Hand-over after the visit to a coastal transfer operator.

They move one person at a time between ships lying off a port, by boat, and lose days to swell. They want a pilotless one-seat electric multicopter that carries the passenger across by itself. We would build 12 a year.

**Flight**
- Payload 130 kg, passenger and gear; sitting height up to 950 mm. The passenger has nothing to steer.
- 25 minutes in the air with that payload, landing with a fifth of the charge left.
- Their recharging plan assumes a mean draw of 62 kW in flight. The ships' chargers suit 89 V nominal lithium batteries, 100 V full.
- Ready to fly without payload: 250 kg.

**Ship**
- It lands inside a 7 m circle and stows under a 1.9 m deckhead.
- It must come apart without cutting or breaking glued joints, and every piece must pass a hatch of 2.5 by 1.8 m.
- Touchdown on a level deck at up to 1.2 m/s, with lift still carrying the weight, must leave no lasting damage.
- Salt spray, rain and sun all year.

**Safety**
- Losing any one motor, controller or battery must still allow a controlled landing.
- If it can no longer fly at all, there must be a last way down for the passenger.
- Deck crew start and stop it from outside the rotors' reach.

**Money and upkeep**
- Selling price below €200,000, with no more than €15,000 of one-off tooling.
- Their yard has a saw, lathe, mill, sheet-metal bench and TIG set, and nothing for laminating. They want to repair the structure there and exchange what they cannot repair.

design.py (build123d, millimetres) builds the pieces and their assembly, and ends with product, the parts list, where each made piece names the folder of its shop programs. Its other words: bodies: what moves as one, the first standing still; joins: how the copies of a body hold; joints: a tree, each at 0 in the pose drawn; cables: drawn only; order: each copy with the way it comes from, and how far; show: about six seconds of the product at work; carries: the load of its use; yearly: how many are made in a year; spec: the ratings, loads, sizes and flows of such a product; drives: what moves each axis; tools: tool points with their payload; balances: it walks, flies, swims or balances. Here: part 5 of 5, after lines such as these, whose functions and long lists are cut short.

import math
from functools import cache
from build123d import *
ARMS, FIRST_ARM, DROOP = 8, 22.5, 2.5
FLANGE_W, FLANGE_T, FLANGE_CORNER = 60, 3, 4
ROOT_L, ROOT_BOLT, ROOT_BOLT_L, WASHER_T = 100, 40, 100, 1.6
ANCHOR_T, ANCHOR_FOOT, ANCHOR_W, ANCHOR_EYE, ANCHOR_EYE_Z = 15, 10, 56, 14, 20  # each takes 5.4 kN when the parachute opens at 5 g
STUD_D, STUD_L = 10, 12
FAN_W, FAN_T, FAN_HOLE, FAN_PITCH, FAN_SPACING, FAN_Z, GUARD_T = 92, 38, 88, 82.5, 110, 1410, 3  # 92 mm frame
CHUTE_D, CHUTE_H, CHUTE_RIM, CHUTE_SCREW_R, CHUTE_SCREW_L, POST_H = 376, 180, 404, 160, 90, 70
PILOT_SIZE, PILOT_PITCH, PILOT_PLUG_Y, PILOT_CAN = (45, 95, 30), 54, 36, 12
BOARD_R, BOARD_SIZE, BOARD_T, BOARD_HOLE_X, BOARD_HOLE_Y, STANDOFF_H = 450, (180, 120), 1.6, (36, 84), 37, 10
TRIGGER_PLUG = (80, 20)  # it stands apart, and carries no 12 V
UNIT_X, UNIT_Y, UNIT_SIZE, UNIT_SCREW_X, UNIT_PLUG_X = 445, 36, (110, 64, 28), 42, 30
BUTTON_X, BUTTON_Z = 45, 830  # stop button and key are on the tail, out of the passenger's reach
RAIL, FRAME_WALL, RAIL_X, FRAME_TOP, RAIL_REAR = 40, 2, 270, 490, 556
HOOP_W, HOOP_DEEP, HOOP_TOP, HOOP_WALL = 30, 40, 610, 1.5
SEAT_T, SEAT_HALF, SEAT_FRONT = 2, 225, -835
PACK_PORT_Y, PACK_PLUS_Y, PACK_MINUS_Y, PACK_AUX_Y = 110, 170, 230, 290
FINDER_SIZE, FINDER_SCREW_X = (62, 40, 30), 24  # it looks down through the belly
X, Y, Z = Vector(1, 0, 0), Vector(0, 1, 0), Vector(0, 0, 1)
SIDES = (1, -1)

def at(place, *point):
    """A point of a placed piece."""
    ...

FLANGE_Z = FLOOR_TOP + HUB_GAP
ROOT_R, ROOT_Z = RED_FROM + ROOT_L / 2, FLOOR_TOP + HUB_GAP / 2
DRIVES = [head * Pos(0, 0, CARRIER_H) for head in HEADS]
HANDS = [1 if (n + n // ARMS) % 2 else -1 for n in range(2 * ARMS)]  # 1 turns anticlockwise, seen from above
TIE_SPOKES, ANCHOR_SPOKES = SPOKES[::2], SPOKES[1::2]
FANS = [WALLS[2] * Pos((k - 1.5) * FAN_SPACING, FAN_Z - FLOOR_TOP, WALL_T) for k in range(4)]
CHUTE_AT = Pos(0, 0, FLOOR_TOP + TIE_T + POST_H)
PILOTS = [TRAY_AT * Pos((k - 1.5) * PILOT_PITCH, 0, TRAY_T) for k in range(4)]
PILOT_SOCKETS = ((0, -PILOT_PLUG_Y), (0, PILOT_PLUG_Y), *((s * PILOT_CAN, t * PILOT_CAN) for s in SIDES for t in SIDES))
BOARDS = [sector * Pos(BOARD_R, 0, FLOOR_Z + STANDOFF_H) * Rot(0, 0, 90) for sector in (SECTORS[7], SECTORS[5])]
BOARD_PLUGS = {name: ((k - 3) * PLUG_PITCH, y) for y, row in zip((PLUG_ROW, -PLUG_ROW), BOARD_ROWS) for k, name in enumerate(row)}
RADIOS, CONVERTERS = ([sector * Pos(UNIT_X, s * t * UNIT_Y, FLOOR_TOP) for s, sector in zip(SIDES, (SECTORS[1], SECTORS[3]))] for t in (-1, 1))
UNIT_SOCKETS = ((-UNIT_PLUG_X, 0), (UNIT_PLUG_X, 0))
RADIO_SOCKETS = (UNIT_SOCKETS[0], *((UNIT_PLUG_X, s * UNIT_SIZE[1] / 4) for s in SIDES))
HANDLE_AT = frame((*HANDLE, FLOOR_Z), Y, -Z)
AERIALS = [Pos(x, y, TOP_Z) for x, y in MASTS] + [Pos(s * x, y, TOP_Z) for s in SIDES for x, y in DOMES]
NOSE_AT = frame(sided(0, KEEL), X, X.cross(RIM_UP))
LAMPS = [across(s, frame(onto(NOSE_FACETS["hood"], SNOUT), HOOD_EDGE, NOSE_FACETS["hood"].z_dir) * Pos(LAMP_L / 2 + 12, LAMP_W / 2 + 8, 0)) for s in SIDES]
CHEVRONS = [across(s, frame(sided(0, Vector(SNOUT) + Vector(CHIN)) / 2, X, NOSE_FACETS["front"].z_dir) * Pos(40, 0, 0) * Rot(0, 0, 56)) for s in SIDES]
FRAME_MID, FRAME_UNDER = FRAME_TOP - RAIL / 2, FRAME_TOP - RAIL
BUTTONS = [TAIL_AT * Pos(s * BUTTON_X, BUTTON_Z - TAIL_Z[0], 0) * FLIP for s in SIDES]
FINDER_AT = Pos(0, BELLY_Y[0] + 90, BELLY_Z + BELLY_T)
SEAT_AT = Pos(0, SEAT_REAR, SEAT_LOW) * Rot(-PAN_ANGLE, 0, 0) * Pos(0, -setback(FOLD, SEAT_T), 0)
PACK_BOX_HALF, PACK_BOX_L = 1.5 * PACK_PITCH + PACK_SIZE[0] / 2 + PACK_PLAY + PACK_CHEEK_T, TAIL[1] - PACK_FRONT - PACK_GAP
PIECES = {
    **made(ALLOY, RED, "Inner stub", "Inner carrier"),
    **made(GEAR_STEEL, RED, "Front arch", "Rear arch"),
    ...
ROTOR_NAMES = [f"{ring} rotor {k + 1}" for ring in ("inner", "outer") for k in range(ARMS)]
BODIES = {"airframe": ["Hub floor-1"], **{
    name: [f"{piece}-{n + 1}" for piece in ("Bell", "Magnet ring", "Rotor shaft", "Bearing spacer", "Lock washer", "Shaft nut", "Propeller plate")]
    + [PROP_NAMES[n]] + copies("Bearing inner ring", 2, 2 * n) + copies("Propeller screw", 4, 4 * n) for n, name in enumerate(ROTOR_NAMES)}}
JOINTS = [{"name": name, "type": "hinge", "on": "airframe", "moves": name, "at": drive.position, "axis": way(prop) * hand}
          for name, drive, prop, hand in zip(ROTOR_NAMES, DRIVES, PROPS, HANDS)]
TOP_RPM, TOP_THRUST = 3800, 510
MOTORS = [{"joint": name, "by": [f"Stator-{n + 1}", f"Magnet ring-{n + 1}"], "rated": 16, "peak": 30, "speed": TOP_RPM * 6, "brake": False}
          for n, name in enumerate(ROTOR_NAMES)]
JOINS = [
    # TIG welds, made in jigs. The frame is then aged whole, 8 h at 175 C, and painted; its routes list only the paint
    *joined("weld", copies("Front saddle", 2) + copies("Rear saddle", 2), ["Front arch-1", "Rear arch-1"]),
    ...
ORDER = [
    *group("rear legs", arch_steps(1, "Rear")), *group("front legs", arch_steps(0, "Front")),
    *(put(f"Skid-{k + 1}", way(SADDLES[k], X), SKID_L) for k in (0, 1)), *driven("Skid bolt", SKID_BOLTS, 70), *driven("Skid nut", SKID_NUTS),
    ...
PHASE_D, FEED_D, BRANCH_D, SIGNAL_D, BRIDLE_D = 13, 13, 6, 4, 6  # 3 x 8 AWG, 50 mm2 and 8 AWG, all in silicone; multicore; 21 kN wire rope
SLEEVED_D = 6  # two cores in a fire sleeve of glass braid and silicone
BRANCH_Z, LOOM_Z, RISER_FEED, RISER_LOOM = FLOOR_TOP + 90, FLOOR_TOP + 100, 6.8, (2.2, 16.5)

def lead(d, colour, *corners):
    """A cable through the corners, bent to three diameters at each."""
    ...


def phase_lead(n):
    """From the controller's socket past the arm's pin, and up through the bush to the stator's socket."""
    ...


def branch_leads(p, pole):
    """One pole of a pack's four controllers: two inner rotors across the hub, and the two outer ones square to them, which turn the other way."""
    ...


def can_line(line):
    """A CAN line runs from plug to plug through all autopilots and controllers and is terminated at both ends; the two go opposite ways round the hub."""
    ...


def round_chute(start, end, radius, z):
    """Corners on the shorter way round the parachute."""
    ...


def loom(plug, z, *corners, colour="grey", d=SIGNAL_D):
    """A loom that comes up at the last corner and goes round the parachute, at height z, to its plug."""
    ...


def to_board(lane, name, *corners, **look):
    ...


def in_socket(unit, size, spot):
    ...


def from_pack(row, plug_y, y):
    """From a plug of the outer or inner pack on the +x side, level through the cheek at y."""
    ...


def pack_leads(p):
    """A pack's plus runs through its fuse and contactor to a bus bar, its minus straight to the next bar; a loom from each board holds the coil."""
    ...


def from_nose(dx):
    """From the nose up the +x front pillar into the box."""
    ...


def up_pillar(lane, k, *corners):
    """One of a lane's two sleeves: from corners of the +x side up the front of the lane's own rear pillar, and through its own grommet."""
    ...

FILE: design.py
def converter_leads(lane):
    """A sleeved lead from the outlet of the outer pack on the lane's side, ahead of its contactor, and one on to the board."""
    inlet, output = (in_socket(CONVERTERS[lane], UNIT_SIZE, spot) for spot in UNIT_SOCKETS[::-1])
    supply = up_pillar(lane, 0, *from_pack(0, PACK_AUX_Y, PACK_AUX_Y))
    return [loom(inlet, LOOM_Z - 20, *supply, colour="black", d=SLEEVED_D), to_board(lane, "converter", output, colour="red")]


def stop_leads(lane):
    """One pole of the stop button, in series with one of the key. One lane comes to the button, the other to the key, each from its own side."""
    link = [at(BUTTONS[k], -6 * SIDES[k], 5 * SIDES[lane], -depth) for k, depth in ((0, 38), (0, 64), (1, 64), (1, 38))]
    loop = up_pillar(lane, 1, *(at(BUTTONS[0], 6, 0, -depth) for depth in (38, 85)), Vector(PACK_BOX_HALF + 12, 515, BUTTON_Z))
    return [lead(SLEEVED_D, "black", *link), to_board(lane, "stop", *loop, colour="black", d=SLEEVED_D)]


def trigger_lead(end):
    """From a socket of its own under the parachute's canister."""
    start = CHUTE_AT.position + Vector(end.X, end.Y).normalized() * (CHUTE_SCREW_R - 30)
    z = start.Z - 14
    return lead(SIGNAL_D, "red", start, (start.X, start.Y, z), (end.X, end.Y, z), end)


def aerial_lead(k, end):
    """From an antenna's stud, with slack to lift the lid."""
    foot = at(AERIALS[k], 0, 0, -STUD_L)
    low, over = foot - Z * (20 + 5 * k), Vector(end.X, end.Y, LOOM_Z + 60)
    return lead(SIGNAL_D, "black", foot, low, *round_chute(low, over, 340, low.Z), over, end)


def bridle(spoke):
    """One leg of the parachute's bridle, from the canister along its channel to an anchor. Thimble and shackle are left off."""
    high, eye, anchor = CHUTE_AT.position.Z + CHUTE_H - 10, FLANGE_Z + FLANGE_T + ANCHOR_EYE_Z + (ANCHOR_EYE - BRIDLE_D) / 2, ROOT_R - ROOT_BOLT
    corners = ((CHUTE_D / 2, high), (anchor - 40, high), (anchor - 40, eye), (anchor + ANCHOR_T / 2, eye))
    return lead(BRIDLE_D, "grey", *(at(spoke, r, 0, z) for r, z in corners))


# Rails and what hangs on them:
#   four buses that share nothing, 89 V (100 V full): each a pack, its 450 A fuse and contactor, two bus bars and four controllers; 215 A in hover,
#       600 A at full thrust and 80 V. Losing one stops four rotors in balance; the other twelve hover on 356 N and 375 A a bus, with two fifths more in hand
#   each motor: three phases from its own controller (180 A peak) through the arm; no brake and no encoder, the controller reads the back-EMF
#   two 12 V lanes of 4.5 A, one on each side: a converter on the outlet of that side's outer pack, live before the contactors close and after they open, and
#       an interlock board, which feeds two autopilots, a radio, two box fans and two lamps, each through its own fuse. A lane's supply and stop loop run in
#       fire sleeves up its own rear pillar and through its own grommet, 390 from the nearest feeder's
#   armed 12 V, 0.8 A, in each lane: through stop button, key, the parachute's contact and the board's arming relay, then through a fuse and a diode to each
#       coil. Either lane holds all four contactors. The relay holds itself, and only a fresh pulse from the radio sets it: key and button alone close nothing.
#       The crew turns the key, walks out of the rotors' circle, and arms by radio
#   remote stop: a lane's radio, or either of its autopilots, drops its arming relay. The autopilots hear both radios over CAN, so either radio stops both
#       lanes; on the ground they stop by themselves if the link is lost or the craft tips, and in the air they land first
#   a pack reports its charge, heat and faults to both lanes, and never opens its own contactor in flight; it is charged in place through the tail
#   the parachute is fired by its handle, or by a lane whose two autopilots both give FIRE and both give HIGH (above 30 m), with key on and button out.
#       Each wire of a lane's trigger pair passes one relay of each autopilot; at rest the pair is shorted and floats, in a plug and cable with no 12 V.
#       Once it is fired, its two contacts stop the rotors
#   the leads to the autopilots lie in slack loops, so that they do not stiffen the tray's dampers
#   two CAN lines without stubs, each through all four autopilots and all sixteen controllers; the range finder and the antennas have ports of their own
#   cooling: each controller's fan blows on its fins; the four box fans pass 0.2 m3/s from the rear wall to the grilles and the floor's slots, 9 K for 2.1 kW
LANES = (0, 1)
CABLES = [
    *(phase_lead(n) for n in range(2 * ARMS)),
    *(cable for p in range(4) for cable in pack_leads(p) + branch_leads(p, 0) + branch_leads(p, 1)),
    *(cable for lane in LANES for cable in can_line(lane) + converter_leads(lane) + stop_leads(lane)),
    *(trigger_lead(at(board, *spot, BOARD_T)) for board in BOARDS for spot in (BOARD_PLUGS["parachute"], TRIGGER_PLUG)),
    trigger_lead(at(HANDLE_AT, 0, 0, -38)),
    *(bridle(spoke) for spoke in ANCHOR_SPOKES),
    *(to_board(k // 2, f"autopilot {k % 2 + 1}", in_socket(pilot, PILOT_SIZE, PILOT_SOCKETS[0])) for k, pilot in enumerate(PILOTS[::-1])),
    *(to_board(lane, "radio", in_socket(RADIOS[lane], UNIT_SIZE, UNIT_SOCKETS[0])) for lane in LANES),
    *(to_board(k % 2, f"fan {k // 2 + 1}", *(at(fan, 0, 0, FAN_T + out) for out in (0, 20)), colour="black") for k, fan in enumerate(FANS)),
    *(aerial_lead(lane, in_socket(PILOTS[2 - lane], PILOT_SIZE, PILOT_SOCKETS[1])) for lane in LANES),
    *(aerial_lead(k + 2, in_socket(RADIOS[k // 2], UNIT_SIZE, RADIO_SOCKETS[1 + (k + k // 2) % 2])) for k in range(4)),
    loom(in_socket(PILOTS[3], PILOT_SIZE, PILOT_SOCKETS[1]), LOOM_Z + 128, in_socket(FINDER_AT, FINDER_SIZE, (0, 0)), at(FINDER_AT, 0, 0, 62),
         Vector(228, -1020, FRAME_UNDER + 10), Vector(228, -1020, FRAME_TOP + 60), *from_nose(-12), colour="black"),
    *(to_board(k % 2, f"lamp {k // 2 + 1}", lamp.position, at(lamp, 0, 0, -45), at(NOSE_AT, 215 + 4 * k - 6, HOOP_TOP - 70, 40), *from_nose(4 * k - 6),
               colour="black") for k, lamp in enumerate(LAMPS + CHEVRONS)),
]


def spin(turns, seconds, gain=lambda n: 0):
    """All rotors run on to so many turns; gain gives those that a rotor is ahead."""
    return {"move": {name: 360 * (turns + gain(n)) for n, name in enumerate(ROTOR_NAMES)}, "seconds": seconds, "steady": True}


def ahead(n):
    return 1 if DRIVES[n].position.Y > 0 else 0


product = {
    "name": "Passenger multicopter",
    "yearly": 12,
    "pieces": PIECES,
    "bodies": BODIES,
    "joins": JOINS,
    "joints": JOINTS,
    "drives": MOTORS,
    "balances": True,
    "tools": [{"on": "Seat shell-1", "at": at(SEAT_AT, 0, -100, SEAT_T), "payload_kg": 130}],
    "carries": [{"on": ["Seat shell-1"], "newtons": 1300}],
    "cables": CABLES,
    "order": ORDER,
    "show": [{"light": True, "seconds": 0.4}, spin(1, 1.2), spin(3, 1.4), spin(5, 1.2, ahead), spin(7, 1.2, lambda n: ahead(n) + (HANDS[n] > 0)),
             spin(8, 1.2, lambda n: ahead(n) + (HANDS[n] > 0))],
    "spec": {"grams": 250000, "volts": 89, "watts": 62000, "run_hours": 0.42,
             "loads": [{"on": f"Motor base-{n + 1}", "newtons": TOP_THRUST, "way": [0, 0, 1]} for n in (0, ARMS)]},
}
